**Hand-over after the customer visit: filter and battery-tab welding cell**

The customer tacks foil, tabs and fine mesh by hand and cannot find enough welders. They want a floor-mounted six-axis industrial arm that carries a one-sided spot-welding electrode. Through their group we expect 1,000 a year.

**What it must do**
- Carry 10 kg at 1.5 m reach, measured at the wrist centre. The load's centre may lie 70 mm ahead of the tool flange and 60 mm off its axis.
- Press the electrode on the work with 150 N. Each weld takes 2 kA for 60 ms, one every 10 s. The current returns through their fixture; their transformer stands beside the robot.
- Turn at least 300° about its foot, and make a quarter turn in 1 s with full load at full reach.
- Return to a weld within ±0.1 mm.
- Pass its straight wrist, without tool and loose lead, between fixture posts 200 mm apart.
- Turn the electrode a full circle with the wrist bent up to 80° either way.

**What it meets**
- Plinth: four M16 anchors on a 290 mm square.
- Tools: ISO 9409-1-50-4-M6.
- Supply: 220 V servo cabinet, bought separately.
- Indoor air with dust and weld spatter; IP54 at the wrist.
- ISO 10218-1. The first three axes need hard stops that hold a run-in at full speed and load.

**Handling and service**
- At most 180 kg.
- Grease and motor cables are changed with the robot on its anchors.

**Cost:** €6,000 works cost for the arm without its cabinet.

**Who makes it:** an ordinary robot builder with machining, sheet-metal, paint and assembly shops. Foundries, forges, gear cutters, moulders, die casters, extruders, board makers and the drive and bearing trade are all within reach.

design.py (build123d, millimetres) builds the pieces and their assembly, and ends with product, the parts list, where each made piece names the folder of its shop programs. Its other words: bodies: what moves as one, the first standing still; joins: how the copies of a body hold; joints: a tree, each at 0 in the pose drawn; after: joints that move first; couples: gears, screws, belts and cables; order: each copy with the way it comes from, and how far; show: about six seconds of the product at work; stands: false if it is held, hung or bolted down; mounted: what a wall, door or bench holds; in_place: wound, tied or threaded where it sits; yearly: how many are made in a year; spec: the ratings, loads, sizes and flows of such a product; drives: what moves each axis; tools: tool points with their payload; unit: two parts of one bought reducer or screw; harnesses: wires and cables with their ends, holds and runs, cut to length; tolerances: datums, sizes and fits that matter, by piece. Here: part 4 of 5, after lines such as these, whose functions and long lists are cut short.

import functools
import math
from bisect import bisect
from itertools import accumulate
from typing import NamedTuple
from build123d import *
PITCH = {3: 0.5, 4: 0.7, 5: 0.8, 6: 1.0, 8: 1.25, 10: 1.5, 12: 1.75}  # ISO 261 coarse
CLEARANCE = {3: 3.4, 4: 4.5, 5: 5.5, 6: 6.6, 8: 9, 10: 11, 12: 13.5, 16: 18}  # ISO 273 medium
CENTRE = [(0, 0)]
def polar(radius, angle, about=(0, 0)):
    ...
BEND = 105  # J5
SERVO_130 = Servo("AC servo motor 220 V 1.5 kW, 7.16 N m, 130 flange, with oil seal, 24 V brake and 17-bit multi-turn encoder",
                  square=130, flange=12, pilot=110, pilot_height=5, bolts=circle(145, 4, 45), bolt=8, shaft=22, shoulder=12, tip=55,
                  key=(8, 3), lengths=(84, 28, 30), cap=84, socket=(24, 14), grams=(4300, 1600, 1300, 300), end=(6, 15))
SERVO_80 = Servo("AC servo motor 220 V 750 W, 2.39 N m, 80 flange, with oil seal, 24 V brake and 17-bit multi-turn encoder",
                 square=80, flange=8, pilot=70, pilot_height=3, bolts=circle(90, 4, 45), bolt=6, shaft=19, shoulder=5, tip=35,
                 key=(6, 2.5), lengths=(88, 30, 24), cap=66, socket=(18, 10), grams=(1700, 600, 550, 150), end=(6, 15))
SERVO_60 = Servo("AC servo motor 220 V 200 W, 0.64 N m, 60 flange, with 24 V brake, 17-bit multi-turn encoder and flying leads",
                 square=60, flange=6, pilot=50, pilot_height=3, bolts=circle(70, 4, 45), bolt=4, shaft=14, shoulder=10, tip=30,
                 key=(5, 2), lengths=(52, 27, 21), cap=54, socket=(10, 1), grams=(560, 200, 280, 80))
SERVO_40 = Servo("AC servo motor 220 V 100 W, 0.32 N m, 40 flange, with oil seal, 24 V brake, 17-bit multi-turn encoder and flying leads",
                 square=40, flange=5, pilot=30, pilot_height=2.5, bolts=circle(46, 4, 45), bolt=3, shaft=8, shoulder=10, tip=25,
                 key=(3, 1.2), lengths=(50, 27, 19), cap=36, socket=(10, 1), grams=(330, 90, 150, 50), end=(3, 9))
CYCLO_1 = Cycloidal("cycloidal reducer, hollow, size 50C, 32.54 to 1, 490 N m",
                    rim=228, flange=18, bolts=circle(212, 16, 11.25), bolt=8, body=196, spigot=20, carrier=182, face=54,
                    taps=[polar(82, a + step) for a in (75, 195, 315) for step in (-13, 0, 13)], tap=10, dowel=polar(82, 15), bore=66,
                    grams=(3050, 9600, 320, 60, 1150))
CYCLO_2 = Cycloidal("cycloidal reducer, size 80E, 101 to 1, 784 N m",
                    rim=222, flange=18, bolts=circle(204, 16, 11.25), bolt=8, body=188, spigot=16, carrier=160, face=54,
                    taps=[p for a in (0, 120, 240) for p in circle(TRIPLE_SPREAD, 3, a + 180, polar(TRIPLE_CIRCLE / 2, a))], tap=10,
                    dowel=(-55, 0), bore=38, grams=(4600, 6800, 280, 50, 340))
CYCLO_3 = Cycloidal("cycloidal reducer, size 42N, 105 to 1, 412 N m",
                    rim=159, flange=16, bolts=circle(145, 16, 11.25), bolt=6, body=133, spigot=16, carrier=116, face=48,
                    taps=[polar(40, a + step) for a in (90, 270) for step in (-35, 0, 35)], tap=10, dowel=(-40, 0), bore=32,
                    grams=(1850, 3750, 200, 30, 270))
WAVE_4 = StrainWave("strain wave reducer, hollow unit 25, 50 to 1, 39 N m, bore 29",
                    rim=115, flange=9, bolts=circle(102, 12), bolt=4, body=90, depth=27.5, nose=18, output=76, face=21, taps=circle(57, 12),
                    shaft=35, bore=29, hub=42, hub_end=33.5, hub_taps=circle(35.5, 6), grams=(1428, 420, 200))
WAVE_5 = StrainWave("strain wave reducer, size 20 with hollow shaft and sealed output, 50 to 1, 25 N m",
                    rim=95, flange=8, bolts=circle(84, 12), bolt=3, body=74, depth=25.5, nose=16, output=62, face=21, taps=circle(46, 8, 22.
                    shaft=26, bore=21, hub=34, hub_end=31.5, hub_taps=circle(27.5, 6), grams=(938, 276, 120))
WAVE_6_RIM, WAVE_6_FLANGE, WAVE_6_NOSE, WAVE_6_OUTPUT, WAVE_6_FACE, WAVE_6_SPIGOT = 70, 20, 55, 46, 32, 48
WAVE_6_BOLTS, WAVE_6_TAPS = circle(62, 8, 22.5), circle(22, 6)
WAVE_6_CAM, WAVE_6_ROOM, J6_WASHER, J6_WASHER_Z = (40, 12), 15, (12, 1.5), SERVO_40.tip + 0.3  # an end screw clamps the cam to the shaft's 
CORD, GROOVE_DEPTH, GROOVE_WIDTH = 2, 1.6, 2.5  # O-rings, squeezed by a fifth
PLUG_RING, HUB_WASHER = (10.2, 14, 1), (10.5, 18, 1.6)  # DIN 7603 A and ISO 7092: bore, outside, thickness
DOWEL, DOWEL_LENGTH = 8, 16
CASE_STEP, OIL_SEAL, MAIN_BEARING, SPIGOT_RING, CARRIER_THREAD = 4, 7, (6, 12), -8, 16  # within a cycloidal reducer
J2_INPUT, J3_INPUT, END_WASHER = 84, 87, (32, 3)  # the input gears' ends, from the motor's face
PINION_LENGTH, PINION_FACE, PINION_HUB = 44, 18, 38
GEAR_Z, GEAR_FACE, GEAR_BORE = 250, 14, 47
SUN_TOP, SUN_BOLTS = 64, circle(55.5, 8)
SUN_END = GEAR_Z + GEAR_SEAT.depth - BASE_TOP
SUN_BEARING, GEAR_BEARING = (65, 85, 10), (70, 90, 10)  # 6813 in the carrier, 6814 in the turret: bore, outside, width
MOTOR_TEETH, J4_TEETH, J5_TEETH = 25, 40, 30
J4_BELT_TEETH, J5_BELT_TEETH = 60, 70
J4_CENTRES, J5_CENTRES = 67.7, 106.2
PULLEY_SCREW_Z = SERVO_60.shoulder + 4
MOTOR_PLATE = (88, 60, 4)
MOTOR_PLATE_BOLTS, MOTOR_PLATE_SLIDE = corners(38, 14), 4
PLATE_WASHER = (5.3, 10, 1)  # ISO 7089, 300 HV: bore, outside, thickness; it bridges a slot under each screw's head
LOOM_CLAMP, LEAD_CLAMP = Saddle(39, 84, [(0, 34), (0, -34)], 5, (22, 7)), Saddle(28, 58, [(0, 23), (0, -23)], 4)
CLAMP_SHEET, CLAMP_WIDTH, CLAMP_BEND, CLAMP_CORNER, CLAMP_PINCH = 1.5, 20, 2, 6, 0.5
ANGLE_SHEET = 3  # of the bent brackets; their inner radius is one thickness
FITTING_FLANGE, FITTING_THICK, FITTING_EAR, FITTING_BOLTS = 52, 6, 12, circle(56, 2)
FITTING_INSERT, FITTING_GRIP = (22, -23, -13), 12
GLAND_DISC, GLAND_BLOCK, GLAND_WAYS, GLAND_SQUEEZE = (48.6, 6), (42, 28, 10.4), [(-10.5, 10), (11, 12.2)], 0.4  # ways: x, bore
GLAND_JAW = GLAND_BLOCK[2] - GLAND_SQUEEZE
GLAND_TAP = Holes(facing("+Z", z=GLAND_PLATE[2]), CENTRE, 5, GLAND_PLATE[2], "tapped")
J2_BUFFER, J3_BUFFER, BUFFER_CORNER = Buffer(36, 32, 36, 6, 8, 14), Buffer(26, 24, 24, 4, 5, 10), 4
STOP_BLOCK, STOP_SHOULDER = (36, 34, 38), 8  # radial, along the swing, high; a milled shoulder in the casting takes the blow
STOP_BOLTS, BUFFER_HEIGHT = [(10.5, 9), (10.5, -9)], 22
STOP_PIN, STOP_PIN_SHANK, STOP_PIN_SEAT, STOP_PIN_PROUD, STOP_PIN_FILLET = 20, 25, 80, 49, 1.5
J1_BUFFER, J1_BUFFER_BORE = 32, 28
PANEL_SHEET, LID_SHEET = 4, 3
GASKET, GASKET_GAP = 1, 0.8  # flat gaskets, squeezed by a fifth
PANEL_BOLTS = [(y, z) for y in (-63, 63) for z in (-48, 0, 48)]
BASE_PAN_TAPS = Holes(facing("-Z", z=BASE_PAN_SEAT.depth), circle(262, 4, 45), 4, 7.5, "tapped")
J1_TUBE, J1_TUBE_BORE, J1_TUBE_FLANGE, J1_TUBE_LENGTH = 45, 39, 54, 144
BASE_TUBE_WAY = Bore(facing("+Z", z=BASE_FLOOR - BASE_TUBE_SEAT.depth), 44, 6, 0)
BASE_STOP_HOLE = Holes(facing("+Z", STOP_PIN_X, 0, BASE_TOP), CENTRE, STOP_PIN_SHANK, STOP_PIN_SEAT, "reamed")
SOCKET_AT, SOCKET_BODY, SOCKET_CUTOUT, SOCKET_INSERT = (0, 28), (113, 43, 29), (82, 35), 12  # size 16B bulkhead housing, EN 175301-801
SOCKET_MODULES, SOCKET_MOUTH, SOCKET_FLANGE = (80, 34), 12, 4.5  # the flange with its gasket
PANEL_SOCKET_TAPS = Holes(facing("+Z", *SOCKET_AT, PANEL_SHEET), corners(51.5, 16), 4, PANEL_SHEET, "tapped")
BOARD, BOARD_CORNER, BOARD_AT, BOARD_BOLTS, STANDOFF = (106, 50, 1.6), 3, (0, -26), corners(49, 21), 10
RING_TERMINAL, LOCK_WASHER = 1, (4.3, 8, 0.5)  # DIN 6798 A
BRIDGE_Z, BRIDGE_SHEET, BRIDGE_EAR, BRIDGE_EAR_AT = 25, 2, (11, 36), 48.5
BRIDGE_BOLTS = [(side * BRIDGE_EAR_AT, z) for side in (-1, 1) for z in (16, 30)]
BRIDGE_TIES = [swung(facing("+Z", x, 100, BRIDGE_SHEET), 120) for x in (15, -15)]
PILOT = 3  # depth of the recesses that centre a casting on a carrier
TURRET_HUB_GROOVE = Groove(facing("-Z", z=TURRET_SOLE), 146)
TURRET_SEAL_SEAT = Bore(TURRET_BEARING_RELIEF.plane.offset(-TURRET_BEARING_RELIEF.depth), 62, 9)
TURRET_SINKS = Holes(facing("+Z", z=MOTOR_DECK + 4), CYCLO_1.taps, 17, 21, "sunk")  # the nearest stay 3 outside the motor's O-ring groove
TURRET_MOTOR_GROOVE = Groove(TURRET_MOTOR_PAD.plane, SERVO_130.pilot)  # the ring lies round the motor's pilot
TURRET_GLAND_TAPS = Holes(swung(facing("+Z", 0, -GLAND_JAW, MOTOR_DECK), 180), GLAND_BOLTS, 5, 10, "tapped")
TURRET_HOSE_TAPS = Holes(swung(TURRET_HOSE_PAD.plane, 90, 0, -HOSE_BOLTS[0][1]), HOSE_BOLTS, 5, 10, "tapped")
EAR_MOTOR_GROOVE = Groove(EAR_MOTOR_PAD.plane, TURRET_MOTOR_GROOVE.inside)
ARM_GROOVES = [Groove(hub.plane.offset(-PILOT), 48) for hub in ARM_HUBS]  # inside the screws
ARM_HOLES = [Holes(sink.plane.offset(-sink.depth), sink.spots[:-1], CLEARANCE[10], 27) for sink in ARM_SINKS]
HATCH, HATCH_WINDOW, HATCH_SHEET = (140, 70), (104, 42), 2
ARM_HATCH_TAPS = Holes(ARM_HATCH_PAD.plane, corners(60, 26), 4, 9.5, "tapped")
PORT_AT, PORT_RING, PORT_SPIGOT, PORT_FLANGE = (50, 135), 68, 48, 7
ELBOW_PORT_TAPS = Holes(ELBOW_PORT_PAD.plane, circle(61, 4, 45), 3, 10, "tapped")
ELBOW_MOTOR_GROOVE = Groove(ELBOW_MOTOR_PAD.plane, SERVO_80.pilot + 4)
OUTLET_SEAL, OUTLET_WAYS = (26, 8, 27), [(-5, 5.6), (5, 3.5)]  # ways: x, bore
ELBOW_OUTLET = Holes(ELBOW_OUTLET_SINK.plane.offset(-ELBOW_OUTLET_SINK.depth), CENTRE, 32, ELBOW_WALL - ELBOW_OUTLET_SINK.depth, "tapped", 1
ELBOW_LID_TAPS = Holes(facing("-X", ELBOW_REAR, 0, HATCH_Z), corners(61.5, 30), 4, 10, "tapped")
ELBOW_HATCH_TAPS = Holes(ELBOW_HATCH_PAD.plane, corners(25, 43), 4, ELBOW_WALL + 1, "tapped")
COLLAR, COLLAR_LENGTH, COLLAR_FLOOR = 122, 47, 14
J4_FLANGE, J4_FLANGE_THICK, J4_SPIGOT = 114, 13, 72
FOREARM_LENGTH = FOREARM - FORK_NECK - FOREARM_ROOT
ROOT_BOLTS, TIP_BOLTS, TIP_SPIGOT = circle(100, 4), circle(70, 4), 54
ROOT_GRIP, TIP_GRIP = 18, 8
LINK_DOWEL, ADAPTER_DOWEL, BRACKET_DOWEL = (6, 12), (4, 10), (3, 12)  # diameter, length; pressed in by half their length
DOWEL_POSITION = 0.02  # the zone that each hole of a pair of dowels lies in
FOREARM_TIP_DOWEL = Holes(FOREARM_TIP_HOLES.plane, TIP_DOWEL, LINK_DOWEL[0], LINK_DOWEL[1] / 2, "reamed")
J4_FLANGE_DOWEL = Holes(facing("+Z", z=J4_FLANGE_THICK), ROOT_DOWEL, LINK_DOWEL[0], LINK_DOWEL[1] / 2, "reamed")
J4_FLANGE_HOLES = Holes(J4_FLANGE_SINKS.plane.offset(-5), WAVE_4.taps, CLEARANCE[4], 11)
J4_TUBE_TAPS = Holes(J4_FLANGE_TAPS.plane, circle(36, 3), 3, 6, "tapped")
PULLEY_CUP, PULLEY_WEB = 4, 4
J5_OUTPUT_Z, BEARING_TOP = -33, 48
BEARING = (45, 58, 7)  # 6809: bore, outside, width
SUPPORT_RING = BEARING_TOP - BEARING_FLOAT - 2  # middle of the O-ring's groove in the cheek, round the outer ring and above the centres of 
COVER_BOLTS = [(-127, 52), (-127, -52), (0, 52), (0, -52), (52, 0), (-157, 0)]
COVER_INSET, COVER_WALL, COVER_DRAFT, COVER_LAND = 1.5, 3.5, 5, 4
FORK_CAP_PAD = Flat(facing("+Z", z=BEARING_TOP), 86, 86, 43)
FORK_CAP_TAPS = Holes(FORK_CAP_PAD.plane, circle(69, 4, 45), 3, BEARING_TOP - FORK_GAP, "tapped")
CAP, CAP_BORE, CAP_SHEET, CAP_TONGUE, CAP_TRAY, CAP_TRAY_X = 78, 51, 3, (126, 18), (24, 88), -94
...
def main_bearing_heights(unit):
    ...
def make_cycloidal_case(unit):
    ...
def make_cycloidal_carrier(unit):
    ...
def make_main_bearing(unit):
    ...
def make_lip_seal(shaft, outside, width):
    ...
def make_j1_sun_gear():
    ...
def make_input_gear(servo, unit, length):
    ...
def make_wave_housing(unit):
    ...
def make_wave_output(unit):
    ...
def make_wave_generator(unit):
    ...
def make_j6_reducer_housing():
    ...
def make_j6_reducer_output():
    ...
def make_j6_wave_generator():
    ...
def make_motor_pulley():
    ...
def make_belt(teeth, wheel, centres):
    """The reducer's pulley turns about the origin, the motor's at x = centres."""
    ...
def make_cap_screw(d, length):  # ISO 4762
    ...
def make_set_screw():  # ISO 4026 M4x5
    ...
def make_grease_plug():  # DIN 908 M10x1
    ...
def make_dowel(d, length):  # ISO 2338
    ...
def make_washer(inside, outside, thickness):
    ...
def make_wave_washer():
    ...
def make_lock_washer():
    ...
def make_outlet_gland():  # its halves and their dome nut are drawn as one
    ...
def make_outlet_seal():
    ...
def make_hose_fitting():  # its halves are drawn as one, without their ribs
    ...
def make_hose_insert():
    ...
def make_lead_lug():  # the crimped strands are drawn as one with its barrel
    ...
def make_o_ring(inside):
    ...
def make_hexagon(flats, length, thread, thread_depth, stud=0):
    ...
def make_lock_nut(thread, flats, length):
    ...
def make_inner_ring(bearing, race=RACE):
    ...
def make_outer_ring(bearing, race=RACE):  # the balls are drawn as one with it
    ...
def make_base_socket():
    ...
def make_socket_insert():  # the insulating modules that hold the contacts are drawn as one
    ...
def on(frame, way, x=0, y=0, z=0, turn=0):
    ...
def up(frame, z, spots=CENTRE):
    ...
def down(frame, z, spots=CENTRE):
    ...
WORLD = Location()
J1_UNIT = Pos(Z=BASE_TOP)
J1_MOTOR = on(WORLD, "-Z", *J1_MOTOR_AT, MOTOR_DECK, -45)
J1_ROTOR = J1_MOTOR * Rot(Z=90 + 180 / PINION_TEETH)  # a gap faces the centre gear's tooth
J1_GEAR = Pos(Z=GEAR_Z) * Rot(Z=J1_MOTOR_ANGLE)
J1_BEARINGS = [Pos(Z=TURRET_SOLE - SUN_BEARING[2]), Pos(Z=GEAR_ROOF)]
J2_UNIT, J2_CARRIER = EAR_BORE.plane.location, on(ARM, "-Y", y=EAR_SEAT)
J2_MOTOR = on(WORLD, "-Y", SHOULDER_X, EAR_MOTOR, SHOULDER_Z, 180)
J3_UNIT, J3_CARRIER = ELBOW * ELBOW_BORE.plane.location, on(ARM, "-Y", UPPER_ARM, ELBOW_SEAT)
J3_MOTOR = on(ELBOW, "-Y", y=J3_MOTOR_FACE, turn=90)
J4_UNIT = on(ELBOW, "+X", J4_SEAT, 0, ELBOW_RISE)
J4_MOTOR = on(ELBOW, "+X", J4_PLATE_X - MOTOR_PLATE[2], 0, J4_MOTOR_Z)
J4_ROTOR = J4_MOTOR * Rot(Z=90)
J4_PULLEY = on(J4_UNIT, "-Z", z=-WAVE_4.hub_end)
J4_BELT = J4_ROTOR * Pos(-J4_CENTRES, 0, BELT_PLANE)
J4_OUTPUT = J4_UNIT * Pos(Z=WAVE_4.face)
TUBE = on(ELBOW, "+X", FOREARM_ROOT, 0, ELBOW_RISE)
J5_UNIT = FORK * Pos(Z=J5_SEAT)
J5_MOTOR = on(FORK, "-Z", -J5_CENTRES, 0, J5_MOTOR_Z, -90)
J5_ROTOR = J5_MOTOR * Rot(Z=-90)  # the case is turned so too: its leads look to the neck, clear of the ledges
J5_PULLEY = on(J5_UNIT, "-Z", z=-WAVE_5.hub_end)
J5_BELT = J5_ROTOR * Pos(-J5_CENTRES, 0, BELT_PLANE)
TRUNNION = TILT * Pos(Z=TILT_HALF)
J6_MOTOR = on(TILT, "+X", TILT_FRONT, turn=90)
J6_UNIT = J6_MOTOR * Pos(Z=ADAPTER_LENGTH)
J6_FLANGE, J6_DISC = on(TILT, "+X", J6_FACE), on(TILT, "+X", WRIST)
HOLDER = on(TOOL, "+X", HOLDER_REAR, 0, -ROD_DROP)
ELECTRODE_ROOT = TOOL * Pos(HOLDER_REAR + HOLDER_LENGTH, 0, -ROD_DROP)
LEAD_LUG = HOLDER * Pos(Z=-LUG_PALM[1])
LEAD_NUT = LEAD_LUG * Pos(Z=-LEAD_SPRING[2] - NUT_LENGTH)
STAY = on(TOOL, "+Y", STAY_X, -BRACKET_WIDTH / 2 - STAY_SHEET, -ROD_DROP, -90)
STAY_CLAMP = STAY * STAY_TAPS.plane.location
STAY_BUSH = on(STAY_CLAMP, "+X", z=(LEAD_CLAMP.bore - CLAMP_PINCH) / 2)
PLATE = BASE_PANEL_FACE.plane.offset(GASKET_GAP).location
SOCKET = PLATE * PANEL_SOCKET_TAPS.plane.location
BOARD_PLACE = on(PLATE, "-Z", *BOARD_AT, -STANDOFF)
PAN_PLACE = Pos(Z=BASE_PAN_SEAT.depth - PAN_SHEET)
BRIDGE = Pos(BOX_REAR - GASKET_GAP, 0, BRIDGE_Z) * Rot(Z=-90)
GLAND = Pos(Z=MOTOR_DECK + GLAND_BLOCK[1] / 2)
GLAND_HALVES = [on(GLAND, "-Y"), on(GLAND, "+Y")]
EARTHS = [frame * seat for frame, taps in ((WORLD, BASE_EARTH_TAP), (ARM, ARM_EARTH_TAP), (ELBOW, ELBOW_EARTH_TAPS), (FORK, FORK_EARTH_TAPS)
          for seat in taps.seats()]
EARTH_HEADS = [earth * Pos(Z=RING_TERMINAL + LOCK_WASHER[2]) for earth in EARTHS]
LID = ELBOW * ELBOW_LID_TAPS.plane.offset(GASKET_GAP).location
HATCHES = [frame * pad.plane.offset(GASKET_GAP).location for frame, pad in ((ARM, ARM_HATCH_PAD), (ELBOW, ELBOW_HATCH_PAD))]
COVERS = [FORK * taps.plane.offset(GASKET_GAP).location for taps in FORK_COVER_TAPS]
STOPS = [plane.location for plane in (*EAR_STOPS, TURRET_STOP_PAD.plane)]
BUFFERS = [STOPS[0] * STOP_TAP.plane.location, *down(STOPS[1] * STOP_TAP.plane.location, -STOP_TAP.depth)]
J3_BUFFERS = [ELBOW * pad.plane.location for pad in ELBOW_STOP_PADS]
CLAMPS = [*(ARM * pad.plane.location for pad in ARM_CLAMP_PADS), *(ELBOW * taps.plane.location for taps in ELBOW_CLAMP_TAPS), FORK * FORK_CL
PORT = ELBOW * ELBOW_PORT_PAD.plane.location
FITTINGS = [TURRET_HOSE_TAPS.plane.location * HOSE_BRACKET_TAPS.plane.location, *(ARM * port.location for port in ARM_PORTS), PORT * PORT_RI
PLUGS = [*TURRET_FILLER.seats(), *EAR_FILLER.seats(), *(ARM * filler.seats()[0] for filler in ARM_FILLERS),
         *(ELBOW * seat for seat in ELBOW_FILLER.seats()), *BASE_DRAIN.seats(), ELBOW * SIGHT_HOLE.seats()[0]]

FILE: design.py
DOWELS = [place * Pos(*unit.dowel, unit.face - DOWEL_LENGTH / 2) for place, unit in ((J1_UNIT, CYCLO_1), (J2_CARRIER, CYCLO_2), (J3_CARRIER, CYCLO_3))]
SET_SCREWS = [on(rotor, "+X", SERVO_60.shaft / 2 + SERVO_60.key[1] + 5, 0, PULLEY_SCREW_Z) for rotor in (J4_ROTOR, J5_ROTOR)]
SUPPORT = FORK * Pos(Z=TILT_HALF + TRUNNION_SHOULDER)
OUTLET = ELBOW * ELBOW_OUTLET.plane.location

O_RINGS = {  # bore, places
    **{f"{axis} case O-ring": (unit.body - 2 * GROOVE_DEPTH, up(place, SPIGOT_RING))
       for axis, unit, place in (("J1", CYCLO_1, J1_UNIT), ("J2", CYCLO_2, J2_UNIT), ("J3", CYCLO_3, J3_UNIT))},
    "Turret O-ring": (TURRET_HUB_GROOVE.inside, [TURRET_HUB_GROOVE.seat()]),
    "Hub O-ring": (ARM_GROOVES[0].inside, [ARM * each.seat() for each in ARM_GROOVES]),
    "Servo 130 O-ring": (TURRET_MOTOR_GROOVE.inside, [TURRET_MOTOR_GROOVE.seat(), EAR_MOTOR_GROOVE.seat()]),
    "Servo 80 O-ring": (ELBOW_MOTOR_GROOVE.inside, [ELBOW * ELBOW_MOTOR_GROOVE.seat()]),
    "Support O-ring": (BEARING[1] + 2 * GROOVE_DEPTH - 2 * CORD, up(FORK, SUPPORT_RING)),
    **{name: (each.inside, [J6_MOTOR * each.seat()]) for name, each in zip(("Servo 40 O-ring", "J6 case O-ring"), ADAPTER_GROOVES)},
}

SCREWS = {  # ISO 4762, class 12.9, with medium threadlocker but for the earth screws: link, thread, length, seats
    "Pan screw": ("base", 4, 10, down(PAN_PLACE, 0, BASE_PAN_TAPS.spots)),
    "Bridge screw": ("base", 3, 5, [on(BRIDGE, "+Y", x, BRIDGE_SHEET, z) for x, z in BRIDGE_BOLTS]),
    "Earth screw": ("base", 4, 10, EARTH_HEADS[:1]),
    "Connector plate screw": ("base", 4, 12, up(PLATE, PANEL_SHEET, PANEL_BOLTS)),
    "Socket screw": ("base", 4, 8, up(SOCKET, SOCKET_FLANGE, PANEL_SOCKET_TAPS.spots)),
    "Board screw": ("base", 3, 6, up(BOARD_PLACE, BOARD[2], BOARD_BOLTS)),
    "J1 case screw": ("base", 8, 30, up(J1_UNIT, CYCLO_1.flange, CYCLO_1.bolts)),
    "Centre gear screw": ("J1 input", 4, 16, up(J1_GEAR, GEAR_FACE, SUN_BOLTS)),
    "Pinion screw": ("J1 rotor", 6, 16, up(J1_ROTOR, SERVO_130.shoulder + PINION_LENGTH + END_WASHER[1])),
    "Turret screw": ("turret", 10, 70, TURRET_SINKS.floors()),
    "J1 motor screw": ("turret", 8, 25, down(J1_MOTOR, -SERVO_130.flange, SERVO_130.bolts)),
    "J2 case screw": ("turret", 8, 30, up(J2_UNIT, CYCLO_2.flange, CYCLO_2.bolts)),
    "J2 motor screw": ("turret", 8, 25, down(J2_MOTOR, -SERVO_130.flange, SERVO_130.bolts)),
    "Stop block screw": ("turret", 8, 50, [seat for stop in STOPS for seat in up(stop, STOP_BLOCK[2], STOP_BOLTS)]),
    "J2 buffer screw": ("turret", J2_BUFFER.screw, 25, [buffer * Pos(Z=J2_BUFFER.floor) for buffer in BUFFERS]),
    "Gland screw": ("turret", GLAND_TAP.d, 30, up(GLAND_HALVES[0], GLAND_JAW + ANGLE_SHEET)),
    "Gland bracket screw": ("turret", 5, 12, TURRET_GLAND_TAPS.seats(ANGLE_SHEET)),
    "Hose bracket screw": ("turret", 5, 12, TURRET_HOSE_TAPS.seats(ANGLE_SHEET)),
    "Deck fitting screw": ("turret", 4, 10, up(FITTINGS[0], FITTING_THICK, FITTING_BOLTS)),
    "J2 input screw": ("J2 rotor", 6, 40, up(J2_MOTOR, J2_INPUT)),
    "Shoulder screw": ("upper arm", 10, 35, [ARM * seat for seat in ARM_HOLES[0].seats(HUB_WASHER[2])]),
    "Elbow screw": ("upper arm", 10, 40, [ARM * seat for seat in ARM_HOLES[1].seats(HUB_WASHER[2])]),
    "Arm earth screw": ("upper arm", 4, 10, EARTH_HEADS[1:2]),
    "Arm fitting screw": ("upper arm", 4, 16, [seat for fitting in FITTINGS[1:3] for seat in up(fitting, FITTING_THICK, FITTING_BOLTS)]),
    "Hatch screw": ("upper arm", 4, 10, up(HATCHES[0], HATCH_SHEET, ARM_HATCH_TAPS.spots)),
    "Arm clamp screw": ("upper arm", 5, 10, [seat for clamp in CLAMPS[:2] for seat in up(clamp, CLAMP_SHEET, LOOM_CLAMP.bolts)]),
    "J3 case screw": ("elbow", 6, 30, up(J3_UNIT, CYCLO_3.flange, CYCLO_3.bolts)),
    "J3 motor screw": ("elbow", 6, 20, down(J3_MOTOR, -SERVO_80.flange, SERVO_80.bolts)),
    "J3 input screw": ("J3 rotor", 6, 65, up(J3_MOTOR, J3_INPUT)),
    "J4 case screw": ("elbow", 4, 35, up(J4_UNIT, WAVE_4.flange, WAVE_4.bolts)),
    "J4 motor screw": ("elbow", 4, 10, down(J4_MOTOR, -SERVO_60.flange, SERVO_60.bolts)),
    "J4 plate screw": ("elbow", 5, 16, down(J4_MOTOR, -PLATE_WASHER[2], MOTOR_PLATE_BOLTS)),
    "Port ring screw": ("elbow", 3, 12, up(PORT, PORT_FLANGE, ELBOW_PORT_TAPS.spots)),
    "Port fitting screw": ("elbow", 4, 12, up(FITTINGS[3], FITTING_THICK, FITTING_BOLTS)),
    "Elbow earth screw": ("elbow", 4, 10, EARTH_HEADS[2:4]),
    "Elbow lid screw": ("elbow", 4, 12, up(LID, LID_SHEET, ELBOW_LID_TAPS.spots)),
    "Belt hatch screw": ("elbow", 4, 10, up(HATCHES[1], HATCH_SHEET, ELBOW_HATCH_TAPS.spots)),
    "J3 buffer screw": ("elbow", J3_BUFFER.screw, 12, [buffer * Pos(Z=J3_BUFFER.floor) for buffer in J3_BUFFERS]),
    "Elbow clamp screw": ("elbow", 5, 10, [seat for clamp in CLAMPS[2:4] for seat in up(clamp, CLAMP_SHEET, LOOM_CLAMP.bolts)]),
    "J4 pulley screw": ("J4 input", 3, 8, up(J4_PULLEY, PULLEY_WEB, WAVE_4.hub_taps)),
    "J4 flange screw": ("forearm", 4, 16, [J4_OUTPUT * seat for seat in J4_FLANGE_HOLES.seats()]),
    "Guard tube screw": ("forearm", 3, 8, [J4_OUTPUT * seat for seat in J4_TUBE_TAPS.seats(PILOT)]),
    "Forearm screw": ("forearm", 8, 30, up(TUBE, ROOT_GRIP, ROOT_BOLTS)),
    "Fork screw": ("forearm", 6, 20, down(TUBE, FOREARM_LENGTH - TIP_GRIP, TIP_BOLTS)),
    "J5 case screw": ("forearm", 3, 16, down(J5_UNIT, 0, WAVE_5.bolts)),
    "J5 motor screw": ("forearm", 4, 10, down(J5_MOTOR, -SERVO_60.flange, SERVO_60.bolts)),
    "J5 plate screw": ("forearm", 5, 16, up(J5_MOTOR, MOTOR_PLATE[2] + PLATE_WASHER[2], MOTOR_PLATE_BOLTS)),
    "Bearing cap screw": ("forearm", 3, 8, [FORK * seat for seat in FORK_CAP_TAPS.seats(CAP_SHEET)]),
    "Wiring cover screw": ("forearm", 3, 12, up(COVERS[0], COVER_LAND, COVER_BOLTS)),
    "Belt cover screw": ("forearm", 3, 12, up(COVERS[1], COVER_LAND, COVER_BOLTS)),
    "Fork clamp screw": ("forearm", 5, 10, up(CLAMPS[4], CLAMP_SHEET, LOOM_CLAMP.bolts)),
    "Fork earth screw": ("forearm", 4, 10, EARTH_HEADS[4:6]),
    "J5 pulley screw": ("J5 input", 3, 8, up(J5_PULLEY, PULLEY_WEB, WAVE_5.hub_taps)),
    "Tilt housing screw": ("wrist", 4, 10, [TILT * seat for seat in TILT_ACCESS.floors()]),
    "Trunnion screw": ("wrist", 4, 16, [TRUNNION * seat for seat in TRUNNION_HOLES.seats()]),
    "Wrist earth screw": ("wrist", 4, 10, EARTH_HEADS[6:]),
    "J6 motor screw": ("wrist", 3, 12, down(J6_MOTOR, -SERVO_40.flange, SERVO_40.bolts)),
    "J6 input screw": ("J6 rotor", 3, 10, up(J6_MOTOR, J6_WASHER_Z + J6_WASHER[1])),
    "J6 case screw": ("wrist", 3, 25, up(J6_UNIT, WAVE_6_FLANGE, WAVE_6_BOLTS)),
    "J6 adapter screw": ("wrist", 5, 16, up(J6_MOTOR, ADAPTER_PLATE, ADAPTER_BOLTS)),
    "Tool flange screw": ("tool", 4, 16, [J6_FLANGE * seat for seat in FLANGE_HOLES.seats()]),
    "Tool disc screw": ("tool", 6, 16, [J6_DISC * seat for seat in TOOL_DISC_HOLES.seats()]),
    "Bracket screw": ("tool", 4, 25, [TOOL * seat for seat in BRACKET_SINKS.floors()]),
    "Pinch screw": ("tool", 4, 25, [TOOL * seat for seat in BRACKET_PINCH_HOLES.seats()]),
    "Stay screw": ("tool", 5, 12, [TOOL * seat for seat in BRACKET_STAY_TAPS.seats(STAY_SHEET)]),
    "Lead clamp screw": ("tool", LEAD_CLAMP.bolt, 6, up(STAY_CLAMP, CLAMP_SHEET, LEAD_CLAMP.bolts)),
}


def screws(name):
    _, d, length, seats = SCREWS[name]
    return [seat * make_cap_screw(d, length) for seat in seats]


def o_rings(name):
    inside, places = O_RINGS[name]
    return copies(make_o_ring(inside), *places)


def copies(piece, *places):
    return [place * piece for place in places]


if __name__ == "__main__":
    assembly = Compound(children=[
        WORLD * make_base(),  # Base-1
        PAN_PLACE * make_base_pan(),  # Base pan-1
        BRIDGE * make_tie_bridge(),  # Tie bridge-1
        PLATE * Pos(Z=-GASKET) * make_connector_gasket(),  # Connector gasket-1
        PLATE * make_connector_plate(),  # Connector plate-1
        SOCKET * make_base_socket(),  # Base socket-1
        SOCKET * make_socket_insert(),  # Socket insert-1
        *copies(make_hexagon(5.5, STANDOFF, 3, 6, 4), *up(BOARD_PLACE, -STANDOFF, BOARD_BOLTS)),  # Board standoff
        BOARD_PLACE * make_battery_board(),  # Battery board-1
        BASE_TUBE_WAY.plane.location * make_j1_guard_tube(),  # J1 guard tube-1
        J1_UNIT * make_cycloidal_case(CYCLO_1),  # J1 reducer case-1
        J1_UNIT * make_cycloidal_carrier(CYCLO_1),  # J1 reducer carrier-1
        *copies(make_main_bearing(CYCLO_1), *(J1_UNIT * Pos(Z=z) for z in main_bearing_heights(CYCLO_1))),  # J1 main bearing
        on(J1_UNIT, "-Z", z=CYCLO_1.face - CASE_STEP) * make_lip_seal(CYCLO_1.carrier, CYCLO_1.carrier + 9, OIL_SEAL),  # J1 output seal-1
        J1_UNIT * make_j1_sun_gear(),  # J1 input gear-1
        J1_GEAR * make_j1_centre_gear(),  # J1 centre gear-1
        J1_BEARINGS[0] * make_outer_ring(SUN_BEARING),  # Sun bearing outer ring-1
        J1_BEARINGS[0] * make_inner_ring(SUN_BEARING),  # Sun bearing inner ring-1
        J1_BEARINGS[1] * make_outer_ring(GEAR_BEARING),  # Gear bearing outer ring-1
        J1_BEARINGS[1] * make_inner_ring(GEAR_BEARING),  # Gear bearing inner ring-1
        J1_ROTOR * Pos(Z=SERVO_130.shoulder) * make_j1_pinion(),  # J1 pinion-1
        J1_ROTOR * Pos(Z=SERVO_130.shoulder + PINION_LENGTH) * make_washer(CLEARANCE[6], *END_WASHER),  # Pinion washer-1
        WORLD * make_turret(),  # Turret-1
        TURRET_SEAL_SEAT.plane.offset(-TURRET_SEAL_SEAT.depth).location * make_lip_seal(J1_TUBE, TURRET_SEAL_SEAT.d, 8),  # Guard tube seal-1
        *copies(make_cable_gland(), *GLAND_HALVES),  # Cable gland
        TURRET_GLAND_TAPS.plane.location * make_gland_bracket(),  # Gland bracket-1
        GLAND_HALVES[1] * Pos(Z=GLAND_JAW) * make_gland_plate(),  # Gland plate-1
        TURRET_HOSE_TAPS.plane.location * make_hose_bracket(),  # Hose bracket-1
        *copies(make_servo_stator(SERVO_130), J1_MOTOR, J2_MOTOR),  # Servo 130 stator
        *copies(make_servo_rotor(SERVO_130), J1_ROTOR, J2_MOTOR),  # Servo 130 rotor
        *copies(make_servo_brake(SERVO_130), J1_MOTOR, J2_MOTOR),  # Servo 130 brake
        *copies(make_servo_encoder(SERVO_130), J1_MOTOR, J2_MOTOR),  # Servo 130 encoder
        J2_UNIT * make_cycloidal_case(CYCLO_2),  # J2 reducer case-1
        J2_CARRIER * make_cycloidal_carrier(CYCLO_2),  # J2 reducer carrier-1
        *copies(make_main_bearing(CYCLO_2), *(J2_UNIT * Pos(Z=z) for z in main_bearing_heights(CYCLO_2))),  # J2 main bearing
        on(J2_UNIT, "-Z", z=CYCLO_2.face - CASE_STEP) * make_lip_seal(CYCLO_2.carrier, CYCLO_2.carrier + 9, OIL_SEAL),  # J2 output seal-1
        J2_MOTOR * make_input_gear(SERVO_130, CYCLO_2, J2_INPUT),  # J2 input gear-1
        BASE_STOP_HOLE.floors()[0] * make_stop_pin(),  # Stop pin-1
        BASE_STOP_HOLE.seats(STOP_PIN_PROUD - J1_BUFFER_BORE)[0] * make_j1_buffer(),  # J1 buffer-1
        *copies(make_stop_block(), *STOPS),  # Stop block
        *copies(make_buffer(J2_BUFFER), *BUFFERS),  # Stop buffer
        ARM * make_upper_arm(),  # Upper arm-1
        HATCHES[0] * Pos(Z=-GASKET) * make_arm_hatch_gasket(),  # Arm hatch gasket-1
        HATCHES[0] * make_arm_hatch(),  # Arm hatch-1
        J3_UNIT * make_cycloidal_case(CYCLO_3),  # J3 reducer case-1
        J3_CARRIER * make_cycloidal_carrier(CYCLO_3),  # J3 reducer carrier-1
        *copies(make_main_bearing(CYCLO_3), *(J3_UNIT * Pos(Z=z) for z in main_bearing_heights(CYCLO_3))),  # J3 main bearing
        on(J3_UNIT, "-Z", z=CYCLO_3.face - CASE_STEP) * make_lip_seal(CYCLO_3.carrier, CYCLO_3.carrier + 9, OIL_SEAL),  # J3 output seal-1
        J3_MOTOR * make_input_gear(SERVO_80, CYCLO_3, J3_INPUT),  # J3 input gear-1
        J3_MOTOR * make_servo_stator(SERVO_80),  # Servo 80 stator-1
        J3_MOTOR * make_servo_rotor(SERVO_80),  # Servo 80 rotor-1
        J3_MOTOR * make_servo_brake(SERVO_80),  # Servo 80 brake-1
        J3_MOTOR * make_servo_encoder(SERVO_80),  # Servo 80 encoder-1
        ELBOW * make_elbow_housing(),  # Elbow housing-1
        LID * Pos(Z=-GASKET) * make_elbow_gasket(),  # Elbow gasket-1
        LID * make_elbow_lid(),  # Elbow lid-1
        HATCHES[1] * Pos(Z=-GASKET) * make_belt_hatch_gasket(),  # Belt hatch gasket-1
        HATCHES[1] * make_belt_hatch(),  # Belt hatch-1
        *copies(make_buffer(J3_BUFFER), *J3_BUFFERS),  # J3 buffer
        PORT * make_port_ring(),  # Port ring-1
        *copies(make_hose_fitting(), *FITTINGS),  # Hose fitting
        *copies(make_hose_insert(), *FITTINGS),  # Hose insert
        *copies(make_loom_clamp(), *CLAMPS),  # Loom clamp
        *copies(make_servo_stator(SERVO_60), J4_MOTOR, J5_ROTOR),  # Servo 60 stator
        *copies(make_servo_rotor(SERVO_60), J4_ROTOR, J5_ROTOR),  # Servo 60 rotor
        *copies(make_servo_brake(SERVO_60), J4_MOTOR, J5_ROTOR),  # Servo 60 brake
        *copies(make_servo_encoder(SERVO_60), J4_MOTOR, J5_ROTOR),  # Servo 60 encoder
        *copies(make_motor_plate(), J4_MOTOR, J5_MOTOR),  # Motor plate
        *copies(make_motor_pulley(), J4_ROTOR, J5_ROTOR),  # Motor pulley
        *copies(make_set_screw(), *SET_SCREWS),  # Pulley set screw
        J4_BELT * make_belt(J4_BELT_TEETH, J4_TEETH, J4_CENTRES),  # J4 belt-1
        J4_PULLEY * make_j4_pulley(),  # J4 pulley-1
        J4_UNIT * Pos(Z=-COLLAR_FLOOR) * make_j4_collar(),  # J4 collar-1
        J4_UNIT * make_wave_housing(WAVE_4),  # J4 reducer housing-1
        J4_UNIT * make_wave_output(WAVE_4),  # J4 reducer output-1
        J4_UNIT * make_wave_generator(WAVE_4),  # J4 wave generator-1
        J4_OUTPUT * make_j4_flange(),  # J4 flange-1
        on(J4_OUTPUT, "-Z", z=J4_FLANGE_THICK + PILOT) * make_j4_guard_tube(),  # J4 guard tube-1
        TUBE * make_forearm(),  # Forearm-1
        FORK * make_fork(),  # Fork-1
        J5_BELT * make_belt(J5_BELT_TEETH, J5_TEETH, J5_CENTRES),  # J5 belt-1
        J5_PULLEY * make_j5_pulley(),  # J5 pulley-1
        J5_UNIT * make_wave_housing(WAVE_5),  # J5 reducer housing-1
        J5_UNIT * Rot(Z=-BEND) * make_wave_output(WAVE_5),  # J5 reducer output-1
        J5_UNIT * make_wave_generator(WAVE_5),  # J5 wave generator-1
        SUPPORT * make_outer_ring(BEARING, 4),  # Support bearing outer ring-1
        SUPPORT * make_inner_ring(BEARING, 4),  # Support bearing inner ring-1
        SUPPORT * Pos(Z=BEARING[2]) * make_wave_washer(),  # Wave washer-1
        FORK * FORK_CAP_PAD.plane.location * make_bearing_cap(),  # Bearing cap-1
        *copies(make_cover_gasket(), *(cover * Pos(Z=-GASKET) for cover in COVERS)),  # Cover gasket
        COVERS[0] * make_wiring_cover(),  # Wiring cover-1
        COVERS[1] * make_belt_cover(),  # Belt cover-1
        TILT * make_tilt_housing(),  # Tilt housing-1
        TRUNNION * make_trunnion(),  # Trunnion-1
        J6_MOTOR * make_servo_stator(SERVO_40),  # Servo 40 stator-1
        J6_MOTOR * make_servo_rotor(SERVO_40),  # Servo 40 rotor-1
        J6_MOTOR * make_servo_brake(SERVO_40),  # Servo 40 brake-1
        J6_MOTOR * make_servo_encoder(SERVO_40),  # Servo 40 encoder-1
        J6_MOTOR * make_j6_adapter(),  # J6 adapter-1
        J6_UNIT * make_j6_reducer_housing(),  # J6 reducer housing-1
        J6_UNIT * Rot(Z=-90) * make_j6_reducer_output(),  # J6 reducer output-1
        J6_MOTOR * make_j6_wave_generator(),  # J6 wave generator-1
        J6_MOTOR * Pos(Z=J6_WASHER_Z) * make_washer(CLEARANCE[3], *J6_WASHER),  # J6 input washer-1
        J6_FLANGE * make_tool_flange(),  # Tool flange-1
        J6_FLANGE * FLANGE_DOWEL.floors()[0] * make_dowel(6, 12),  # Tool dowel-1
        J6_DISC * make_tool_disc(),  # Tool disc-1
        TOOL * make_tool_bracket(),  # Tool bracket-1
        on(TOOL, "-X", SLEEVE_SEAT, 0, -ROD_DROP) * make_insulating_sleeve(),  # Insulating sleeve-1
        HOLDER * make_electrode_holder(),  # Electrode holder-1
        LEAD_LUG * make_lead_lug(),  # Lead lug-1
        LEAD_NUT * Pos(Z=NUT_LENGTH) * make_washer(*LEAD_SPRING),  # Lead disc spring-1
        LEAD_NUT * make_lock_nut(STUD, NUT_FLATS, NUT_LENGTH),  # Lead nut-1

        STAY * make_lead_stay(),  # Lead stay-1
        STAY_BUSH * make_lead_bush(),  # Lead bush-1
        STAY_CLAMP * make_lead_clamp(),  # Lead clamp-1
        ELECTRODE_ROOT * make_electrode(),  # Electrode-1
        HOLDER * Pos(Z=HOLDER_LENGTH) * make_lock_nut(ELECTRODE, *ELECTRODE_NUT),  # Electrode lock nut-1
        *copies(make_dowel(DOWEL, DOWEL_LENGTH), *DOWELS),  # Carrier dowel
        *copies(make_dowel(*LINK_DOWEL), J4_OUTPUT * J4_FLANGE_DOWEL.floors()[0], TUBE * FOREARM_TIP_DOWEL.floors()[0]),  # Forearm dowel
        *copies(make_dowel(*ADAPTER_DOWEL), *(TILT * floor for floor in TILT_DOWELS.floors())),  # Adapter dowel
        *copies(make_dowel(*BRACKET_DOWEL), *(J6_DISC * floor for floor in TOOL_DISC_PINS.floors())),  # Bracket dowel
        *copies(make_washer(*HUB_WASHER), *(ARM * seat for holes in ARM_HOLES for seat in holes.seats())),  # Hub washer
        *copies(make_washer(*PLATE_WASHER), *down(J4_MOTOR, 0, MOTOR_PLATE_BOLTS), *up(J5_MOTOR, MOTOR_PLATE[2], MOTOR_PLATE_BOLTS)),  # Plate washer
        *copies(make_washer(*PLUG_RING), *PLUGS),  # Plug washer
        *copies(make_grease_plug(), *(plug * Pos(Z=PLUG_RING[2]) for plug in PLUGS)),  # Grease plug
        OUTLET * make_outlet_gland(),  # Outlet gland-1
        OUTLET * make_outlet_seal(),  # Outlet seal-1
        *copies(make_lock_washer(), *(earth * Pos(Z=RING_TERMINAL) for earth in EARTHS)),  # Earth lock washer
        *o_rings("J1 case O-ring"),  # J1 case O-ring
        *o_rings("J2 case O-ring"),  # J2 case O-ring
        *o_rings("J3 case O-ring"),  # J3 case O-ring
        *o_rings("Turret O-ring"),  # Turret O-ring
        *o_rings("Hub O-ring"),  # Hub O-ring
        *o_rings("Servo 130 O-ring"),  # Servo 130 O-ring
        *o_rings("Servo 80 O-ring"),  # Servo 80 O-ring
        *o_rings("Servo 40 O-ring"),  # Servo 40 O-ring
        *o_rings("J6 case O-ring"),  # J6 case O-ring
        *o_rings("Support O-ring"),  # Support O-ring
        *screws("Pan screw"),  # Pan screw
        *screws("Bridge screw"),  # Bridge screw
        *screws("Earth screw"),  # Earth screw
        *screws("Connector plate screw"),  # Connector plate screw
        *screws("Socket screw"),  # Socket screw
        *screws("Board screw"),  # Board screw
        *screws("J1 case screw"),  # J1 case screw
        *screws("Centre gear screw"),  # Centre gear screw
        *screws("Pinion screw"),  # Pinion screw
        *screws("Turret screw"),  # Turret screw
        *screws("J1 motor screw"),  # J1 motor screw
        *screws("J2 case screw"),  # J2 case screw
        *screws("J2 motor screw"),  # J2 motor screw
        *screws("Stop block screw"),  # Stop block screw
        *screws("J2 buffer screw"),  # J2 buffer screw
        *screws("Gland screw"),  # Gland screw
        *screws("Gland bracket screw"),  # Gland bracket screw
        *screws("Hose bracket screw"),  # Hose bracket screw
        *screws("Deck fitting screw"),  # Deck fitting screw
        *screws("J2 input screw"),  # J2 input screw
        *screws("Shoulder screw"),  # Shoulder screw
        *screws("Elbow screw"),  # Elbow screw
        *screws("Arm earth screw"),  # Arm earth screw
        *screws("Arm fitting screw"),  # Arm fitting screw
        *screws("Hatch screw"),  # Hatch screw
        *screws("Arm clamp screw"),  # Arm clamp screw
        *screws("J3 case screw"),  # J3 case screw
        *screws("J3 motor screw"),  # J3 motor screw
        *screws("J3 input screw"),  # J3 input screw
        *screws("J4 case screw"),  # J4 case screw
        *screws("J4 motor screw"),  # J4 motor screw
        *screws("J4 plate screw"),  # J4 plate screw
        *screws("Port ring screw"),  # Port ring screw
        *screws("Port fitting screw"),  # Port fitting screw
        *screws("Elbow earth screw"),  # Elbow earth screw
        *screws("Elbow lid screw"),  # Elbow lid screw
        *screws("Belt hatch screw"),  # Belt hatch screw
        *screws("J3 buffer screw"),  # J3 buffer screw
        *screws("Elbow clamp screw"),  # Elbow clamp screw
        *screws("J4 pulley screw"),  # J4 pulley screw
        *screws("J4 flange screw"),  # J4 flange screw
        *screws("Guard tube screw"),  # Guard tube screw
        *screws("Forearm screw"),  # Forearm screw
        *screws("Fork screw"),  # Fork screw
        *screws("J5 case screw"),  # J5 case screw
        *screws("J5 motor screw"),  # J5 motor screw
        *screws("J5 plate screw"),  # J5 plate screw
        *screws("Bearing cap screw"),  # Bearing cap screw
        *screws("Wiring cover screw"),  # Wiring cover screw
        *screws("Belt cover screw"),  # Belt cover screw
        *screws("Fork clamp screw"),  # Fork clamp screw
        *screws("Fork earth screw"),  # Fork earth screw
        *screws("J5 pulley screw"),  # J5 pulley screw
        *screws("Tilt housing screw"),  # Tilt housing screw
        *screws("Trunnion screw"),  # Trunnion screw
        *screws("Wrist earth screw"),  # Wrist earth screw
        *screws("J6 motor screw"),  # J6 motor screw
        *screws("J6 input screw"),  # J6 input screw
        *screws("J6 case screw"),  # J6 case screw
        *screws("J6 adapter screw"),  # J6 adapter screw
        *screws("Tool flange screw"),  # Tool flange screw
        *screws("Tool disc screw"),  # Tool disc screw
        *screws("Bracket screw"),  # Bracket screw
        *screws("Pinch screw"),  # Pinch screw
        *screws("Stay screw"),  # Stay screw
        *screws("Lead clamp screw"),  # Lead clamp screw
    ])


# ---------------------------------------------------------------- words for the product


def spot(frame, x=0, y=0, z=0):
    return [round(v, 3) for v in (frame * Pos(x, y, z)).position]


def way(frame, x=0, y=0, z=1):
    return [round(v, 5) for v in ((frame * Pos(x, y, z)).position - frame.position).normalized()]


def named(name, *numbers):
    return [f"{name}-{n}" for n in numbers]


def made(material, finish, *names, **more):
    return {name: {"folder": name.lower().replace(" ", "_"), "material": material, "finish": finish, **more} for name in names}


def bought(what, material, finish, grams, **more):
    return {"bought": what, "material": material, "finish": finish, "grams": grams, **more}


def threads(d, spots, z0, z1, male=False):
    return [{"male": male, "d": d, "pitch": PITCH[d], "from": [x, y, z0], "to": [x, y, z1]} for x, y in spots]


def servo_pieces(servo):
    looks = {"stator": ("aluminium", "black paint"), "rotor": ("alloy steel", "bright steel"), "brake": ("alloy steel", "black paint"), "encoder": ("PA6-GF30", "black plastic")}
    pieces = {f"Servo {servo.square} {part}": bought(servo.name, *look, grams) for (part, look), grams in zip(looks.items(), servo.grams)}
    if servo.end:
        pieces[f"Servo {servo.square} rotor"]["threads"] = threads(servo.end[0], CENTRE, servo.tip, servo.tip - servo.end[1])
    return pieces


def cycloidal_pieces(axis, unit, finish):
    case, carrier, bearing, seal, gear = unit.grams
    return {f"{axis} reducer case": bought(unit.name, "alloy steel", finish, case),
            f"{axis} reducer carrier": bought(unit.name, "alloy steel", "bright steel", carrier, threads=threads(unit.tap, unit.taps, unit.face, unit.face - CARRIER_THREAD)),
            f"{axis} main bearing": bought(unit.name, "bearing steel", "bright steel", bearing),
            f"{axis} output seal": bought(unit.name, "rubber NBR", "black rubber", seal),
            f"{axis} input gear": bought(unit.name, "alloy steel", "bright steel", gear, threads=threads(4, SUN_BOLTS, SUN_END, SUN_END - 8) * (unit is CYCLO_1))}


def wave_pieces(axis, unit):
    housing, output, generator = unit.grams
    return {f"{axis} reducer housing": bought(unit.name, "alloy steel", "grey steel", housing),
            f"{axis} reducer output": bought(unit.name, "bearing steel", "bright steel", output, threads=threads(4, unit.taps, unit.face, unit.face - 6)),
            f"{axis} wave generator": bought(unit.name, "alloy steel", "bright steel", generator, threads=threads(3, unit.hub_taps, -unit.hub_end, 4.8 - unit.hub_end))}


def bearing_pieces(name, size, bearing, *grams):
    what = "ball bearing {}, {} x {} x {}".format(size, *bearing)
    return {f"{name} bearing {side} ring": bought(what, "bearing steel", "bright steel", each) for side, each in zip(("outer", "inner"), grams)}


def servo_case(servo, n):
    return [f"Servo {servo.square} {part}-{n}" for part in ("stator", "brake", "encoder")]


def reducer_case(axis):
    return [f"{axis} reducer case-1", *named(f"{axis} main bearing", 1, 2), f"{axis} output seal-1"]


def plugs(*numbers):
    return named("Grease plug", *numbers) + named("Plug washer", *numbers)


def link(name, *pieces):
    """A link's copies with its screws; a name without a number is that piece's only copy."""
    fasteners = [f"{screw}-{k + 1}" for screw, (owner, _, _, seats) in SCREWS.items() if owner == name for k in range(len(seats))]
    return {name: [piece if piece.rpartition("-")[2].isdigit() else f"{piece}-1" for piece in pieces] + fasteners}


def put(pieces, frame, travel):
    """A step that comes in along the frame's z; a negative travel comes from below."""
    return {"put": [pieces] if isinstance(pieces, str) else pieces, "from": way(frame, z=travel), "travel": abs(travel)}


def screw_in(name, *numbers):
    _, d, length, seats = SCREWS[name]
    numbers = numbers or range(1, len(seats) + 1)
    return put(named(name, *numbers), seats[numbers[0] - 1], length + 2)


def pocket_screws(name):
    """These are laid into their pockets from the side."""
    _, _, length, seats = SCREWS[name]
    outward = [way(TUBE, x, y, 0) for x, y in ROOT_BOLTS]
    return [{"put": [f"{name}-{k + 1}"], "path": [[v * (length + 1) for v in way(seat)], [v * 40 for v in outward[k]]]} for k, seat in enumerate(seats)]


def group(name, first, *steps):
    return {"group": name, "steps": [{"put": [first] if isinstance(first, str) else first}, *steps]}


def whole_servo(servo, n):
    return [*servo_case(servo, n), f"Servo {servo.square} rotor-{n}"]


def whole_wave(axis):
    return [f"{axis} reducer housing-1", f"{axis} reducer output-1", f"{axis} wave generator-1"]


def whole_bearing(name):
    return [f"{name} bearing {side} ring-1" for side in ("outer", "inner")]


def whole_fitting(n):
    return [f"Hose fitting-{n}", f"Hose insert-{n}"]


def fit_earth(screw, *numbers):
    return [put(named("Earth lock washer", *numbers), EARTHS[numbers[0] - 1], 70), screw_in(screw)]


def fit_cycloidal(axis, place, travel, *gear):
    """The dowel is pressed in on the bench, with the carrier's back on an anvil, so that no force passes the main bearings."""
    return [group(f"{axis} reducer", [*reducer_case(axis), f"{axis} reducer carrier-1", *gear], put(f"Carrier dowel-{axis[1]}", place, 20),
                  {"put": [f"{axis} case O-ring-1"], "in_place": "opened"}),  # stretched over
            put(f"@{axis} reducer", place, travel), screw_in(f"{axis} case screw")]


def fit_plug(n):
    return [put(f"{name}-{n}", PLUGS[n - 1], 60) for name in ("Plug washer", "Grease plug")]


def build_wave(axis, pulley):
    return group(f"{axis} reducer", whole_wave(axis), put(f"{axis} pulley-1", pulley, 20), screw_in(f"{axis} pulley screw"))


def build_belt_motor(axis, n, place):
    return group(f"{axis} motor", whole_servo(SERVO_60, n), put(f"Motor plate-{n}", place, 40), screw_in(f"{axis} motor screw"), put(f"Motor pulley-{n}", place, 30),
                 put(f"Pulley set screw-{n}", SET_SCREWS[n - 1], 10), {"put": [f"{axis} belt-1"], "in_place": "threaded"})


def dowel_pair(holes):
    """Two dowel holes that are reamed in one set-up, and gauged from the face that they go into."""
    return {"datums": [spot(holes.seats()[0], 0, holes.d)], "features": [{"at": spot(seat), "size": "H7", "position": DOWEL_POSITION} for seat in holes.seats(-2)]}


def hinge(name, parent, child, frame, travel=None):
    return {"name": name, "type": "hinge", "on": parent, "moves": child, "at": spot(frame), "axis": way(frame), **({"range": travel} if travel else {})}


def drive(axis, servo, n, rated, peak, speed):
    return {"joint": axis, "by": [f"Servo {servo.square} stator-{n}", f"Servo {servo.square} rotor-{n}"], "rated": rated, "peak": peak, "speed": speed, "brake": True}


# ---------------------------------------------------------------- wiring
# The controller's cabinet holds the six servo drivers, the brake outputs, the contactor and the stop button, which cuts the drives.
# Through the base socket it supplies: 220 V three-phase from each driver (J1 and J2 7.5 A, J3 4 A, J4 and J5 1.6 A, J6 1 A; three times
# that at peak), 24 V to each brake (0.9, 0.9, 0.5, 0.3, 0.3 and 0.3 A), and 5 V 0.5 A to the encoders, each with an RS-485 pair to its driver.
# The battery board adds 3.6 V for the turn counters. "Shoulder" reaches J1 and J2, "Arm" J3 and the plugs behind the elbow's lid, "Wrist" goes on from there to the plugs
# under the wiring cover. Each is finished and tested on the bench; glands and fittings close round it afterwards. The welding lead comes from its own transformer
# and carries 2 kA for 60 ms every 10 s, as much heat as 160 A without end; the current returns through the work and its fixture.
# That tacks foil, tabs and fine mesh of 0.1 to 0.2 mm; sheet takes a water-cooled gun that closes on itself. The phases of J1 to J3 have 40 A contacts.
# Every encoder cable's screen goes by its drain wire to the board, there to the frame through the standoffs, and on to the cabinet. All earths go to the socket's PE terminals.
# Base, upper arm, elbow, fork and tilt housing have earth screws, one for each lead of 1 mm2 or more: 0.05 ohm to the farthest.
# The turret is earthed by the AWG16 cores of its two motors. Fuses for 220 V are in the cabinet.

MOTOR_WIRES = {1: ("AWG16", 7.5, 0.9), 2: ("AWG16", 7.5, 0.9), 3: ("AWG16", 4, 0.5), 4: ("AWG22", 1.6, 0.3), 5: ("AWG22", 1.6, 0.3), 6: ("AWG24", 1, 0.3)}
ENCODER_COLOURS = ["red", "black", "blue", "violet", "brown", "grey", "white"]
CONDUIT, HOSE, WRIST_PLUGS, LABEL = "conduit 29", "conduit 26", ("Micro-Fit 2x3", "DF11 2x4"), "a sleeve with the axis number"
LEADS, BOND = ("motor", "encoder"), "AWG16 flex PTFE 600 V green-yellow"
SOCKET_BACK = on(SOCKET, "-Z", z=-SOCKET_INSERT)


def encoder_nets(axis):
    return ["+5V", "GND", f"SD{axis}+", f"SD{axis}-", "VBAT", "GND", "SCREEN"]


def pins(end, first, count):
    return [f"{end}.{first + k}" for k in range(count)]


def motor_wires(axis, starts, end):
    size, amps, brake = MOTOR_WIRES[axis]
    cores = [*((net, f"{size} flex PTFE 600 V {colour}", load) for net, colour, load in (("U", "brown", amps), ("V", "black", amps), ("W", "grey", amps), ("PE", "green-yellow", 0))),
             ("BK+", "AWG24 flex PTFE orange", brake), ("BK-", "AWG24 flex PTFE white", brake)]
    return [[net if net == "PE" else f"{net}{axis}", start, f"{end}.{k}", wire, load] for k, (start, (net, wire, load)) in enumerate(zip(starts, cores), 1)]


def from_socket(axis, phases, first_phase, first_brake):
    return motor_wires(axis, [*pins(phases, first_phase, 3), "earths.1", *pins("socket", first_brake, 2)], f"motor {axis}")


def encoder_cable(axis, start="board"):
    return {"kind": "6x0.08 screened twisted-pair robot cable with drain wire", "d": 3.6, "from": f"{start} {axis}", "to": f"encoder {axis}",
            "cores": [[net, str(k), str(k), colour, 0.1] for k, (net, colour) in enumerate(zip(encoder_nets(axis), ENCODER_COLOURS), 1)]}


def contacts(x, count, rows, pitch, amps, mm2):
    """A field of crimp contacts in the back of the base socket, with its middle at x."""
    middle = (count - 1) // rows / 2
    field = {str(k + 1): spot(SOCKET_BACK, x + pitch * (k // rows - middle), pitch * (k % rows - (rows - 1) / 2)) for k in range(count)}
    return {"on": "Socket insert-1", "by": "ferrule", "at": spot(SOCKET_BACK, x), "out": way(SOCKET_BACK), "pins": field, "amps": amps, "mm2": mm2}  # turned crimp contacts


def leading_earth(side):
    """One of the socket's PE terminals, which make first and break last, and the splice that gathers a harness's earths."""
    return {"PE": {"on": "Socket insert-1", "by": "ferrule", "at": spot(SOCKET_BACK, side * 37), "out": way(SOCKET_BACK), "mm2": 6},
            "earths": {"by": "splice", "at": spot(SOCKET_BACK, side * 37, 0, 45), "along": way(SOCKET_BACK)}}


def board_plugs(*axes):
    return {f"board {axis}": {"board": "Battery board-1", "ref": f"J{axis}", "keyed": LABEL} for axis in axes}


def motor_plugs(axis, servo, n, place, kinds, leave):
    return {f"{name} {axis}": {"on": f"Servo {servo.square} {part}-{n}", "by": kind, "at": spot(place * mouth.location), "out": way(place, 1, 0, 0),
                               "row": list(Vector(way(place, 1, 0, 0)).cross(Vector(leave))), "exit": leave, "keyed": LABEL}
            for name, part, kind, mouth in zip(LEADS, ("stator", "encoder"), kinds, servo_sockets(servo))}


def passing(frame, at, along, **how):
    return {"at": spot(frame, *at), "along": way(frame, *along), **how}


def j1_holds(k):
    """The harness is tied on while the connector plate is still out of the base; the gland on the turret's deck grips it again."""
    x, bundle = GLAND_WAYS[k]
    return {"bridge": passing(BRIDGE * BRIDGE_TIES[k].location, (0, 0, bundle / 2 + 0.5), (1, 0, 0), tie="Tie bridge-1", after="@connector plate"),
            "gland": passing(GLAND, (x, 0, 0), (0, 0, 1), by="Cable gland-1")}


def across_j1(k, radius, length):
    """A free coil about the axis, which J1 winds and unwinds like a clock's spring, and which lets the connector plate come out."""
    x = GLAND_WAYS[k][0]
    turns = [spot(WORLD, *polar(radius - step * (radius - 52) / 9, 120 - 60 * step), 36 + 7 * step) for step in range(10)]
    return covered("braid", "bridge", length, *turns, [x, -22 - 16 * k, 112], [x, 0, 150], [x, 0, 270], "gland")


def earth(screw, n, out):
    return {"on": screw, "by": "ring M4", "at": spot(EARTHS[n - 1]), "out": out, "row": way(EARTHS[n - 1])}


def in_clamp(n, rise=0):
    return passing(CLAMPS[n - 1], (0, 0, LOOM_CLAMP.bore / 2 + 1), (1, 0, rise), by=f"Loom clamp-{n}")


def in_fitting(name, n):
    """The fitting holds the hose's end, and its insert the bundle."""
    return {name: passing(FITTINGS[n - 1], (0, 0, 0), (0, 0, 1), by=f"Hose fitting-{n}"),
            f"{name} grip": passing(FITTINGS[n - 1], (0, 0, sum(FITTING_INSERT[1:]) / 2), (0, 0, 1), by=f"Hose insert-{n}")}


def in_outlet(k):
    return passing(OUTLET, (OUTLET_WAYS[k][0], 0, sum(OUTLET_SEAL[1:]) / 2), (0, 0, 1), by="Outlet seal-1")


def on_eye(frame, top, casting, bundle):
    return passing(frame * top.location, (0, 0, bundle / 2), (1, 0, 0), tie=casting)


def elbow_plug(axis, k, out, **more):
    """One of six plug pairs beside the J4 motor; they are drawn out through the lid's window to be mated."""
    return {"on": "Elbow housing-1", "by": WRIST_PLUGS[k], "at": spot(ELBOW, 58, 56, 127 + 30 * k + 10 * (axis - 4)), "out": [out, 0, 0], "row": [0, 1, 0], "keyed": LABEL, **more}


def fork_plug(axis, k, out, **more):
    """One of four plug pairs on the bearing cap's tray."""
    at = spot(FORK, CAP_TRAY_X, (22 + 16 * k) * (1 if axis == 5 else -1), BEARING_TOP + CAP_SHEET + 4)
    return {"on": "Bearing cap-1", "by": WRIST_PLUGS[k], "at": at, "out": [out, 0, 0], "row": [0, 1, 0], "keyed": LABEL, **more}


def covered(cover, *via):
    return {"via": list(via), "cover": cover}


SIGNAL_HARNESS = {
    "name": "Signals", "after": "Board screw-1",
    "ends": {"socket": contacts(26, 16, 6, 4, 4, 0.5), "board": {"board": "Battery board-1", "ref": "J7"}},
    "runs": [covered("twisted", "socket", 70, "board")],
    "wires": [[net, f"socket.{k}", f"board.{k}", f"AWG24 PTFE {colour}", 0.5 if k < 3 else 0.05] for k, (net, colour) in
              enumerate([("+5V", "red"), ("GND", "black"), *(core for axis in range(1, 7) for core in zip(encoder_nets(axis)[2:4], ENCODER_COLOURS[2:4])),
                         *[("SCREEN", "white")] * 2], 1)],
}
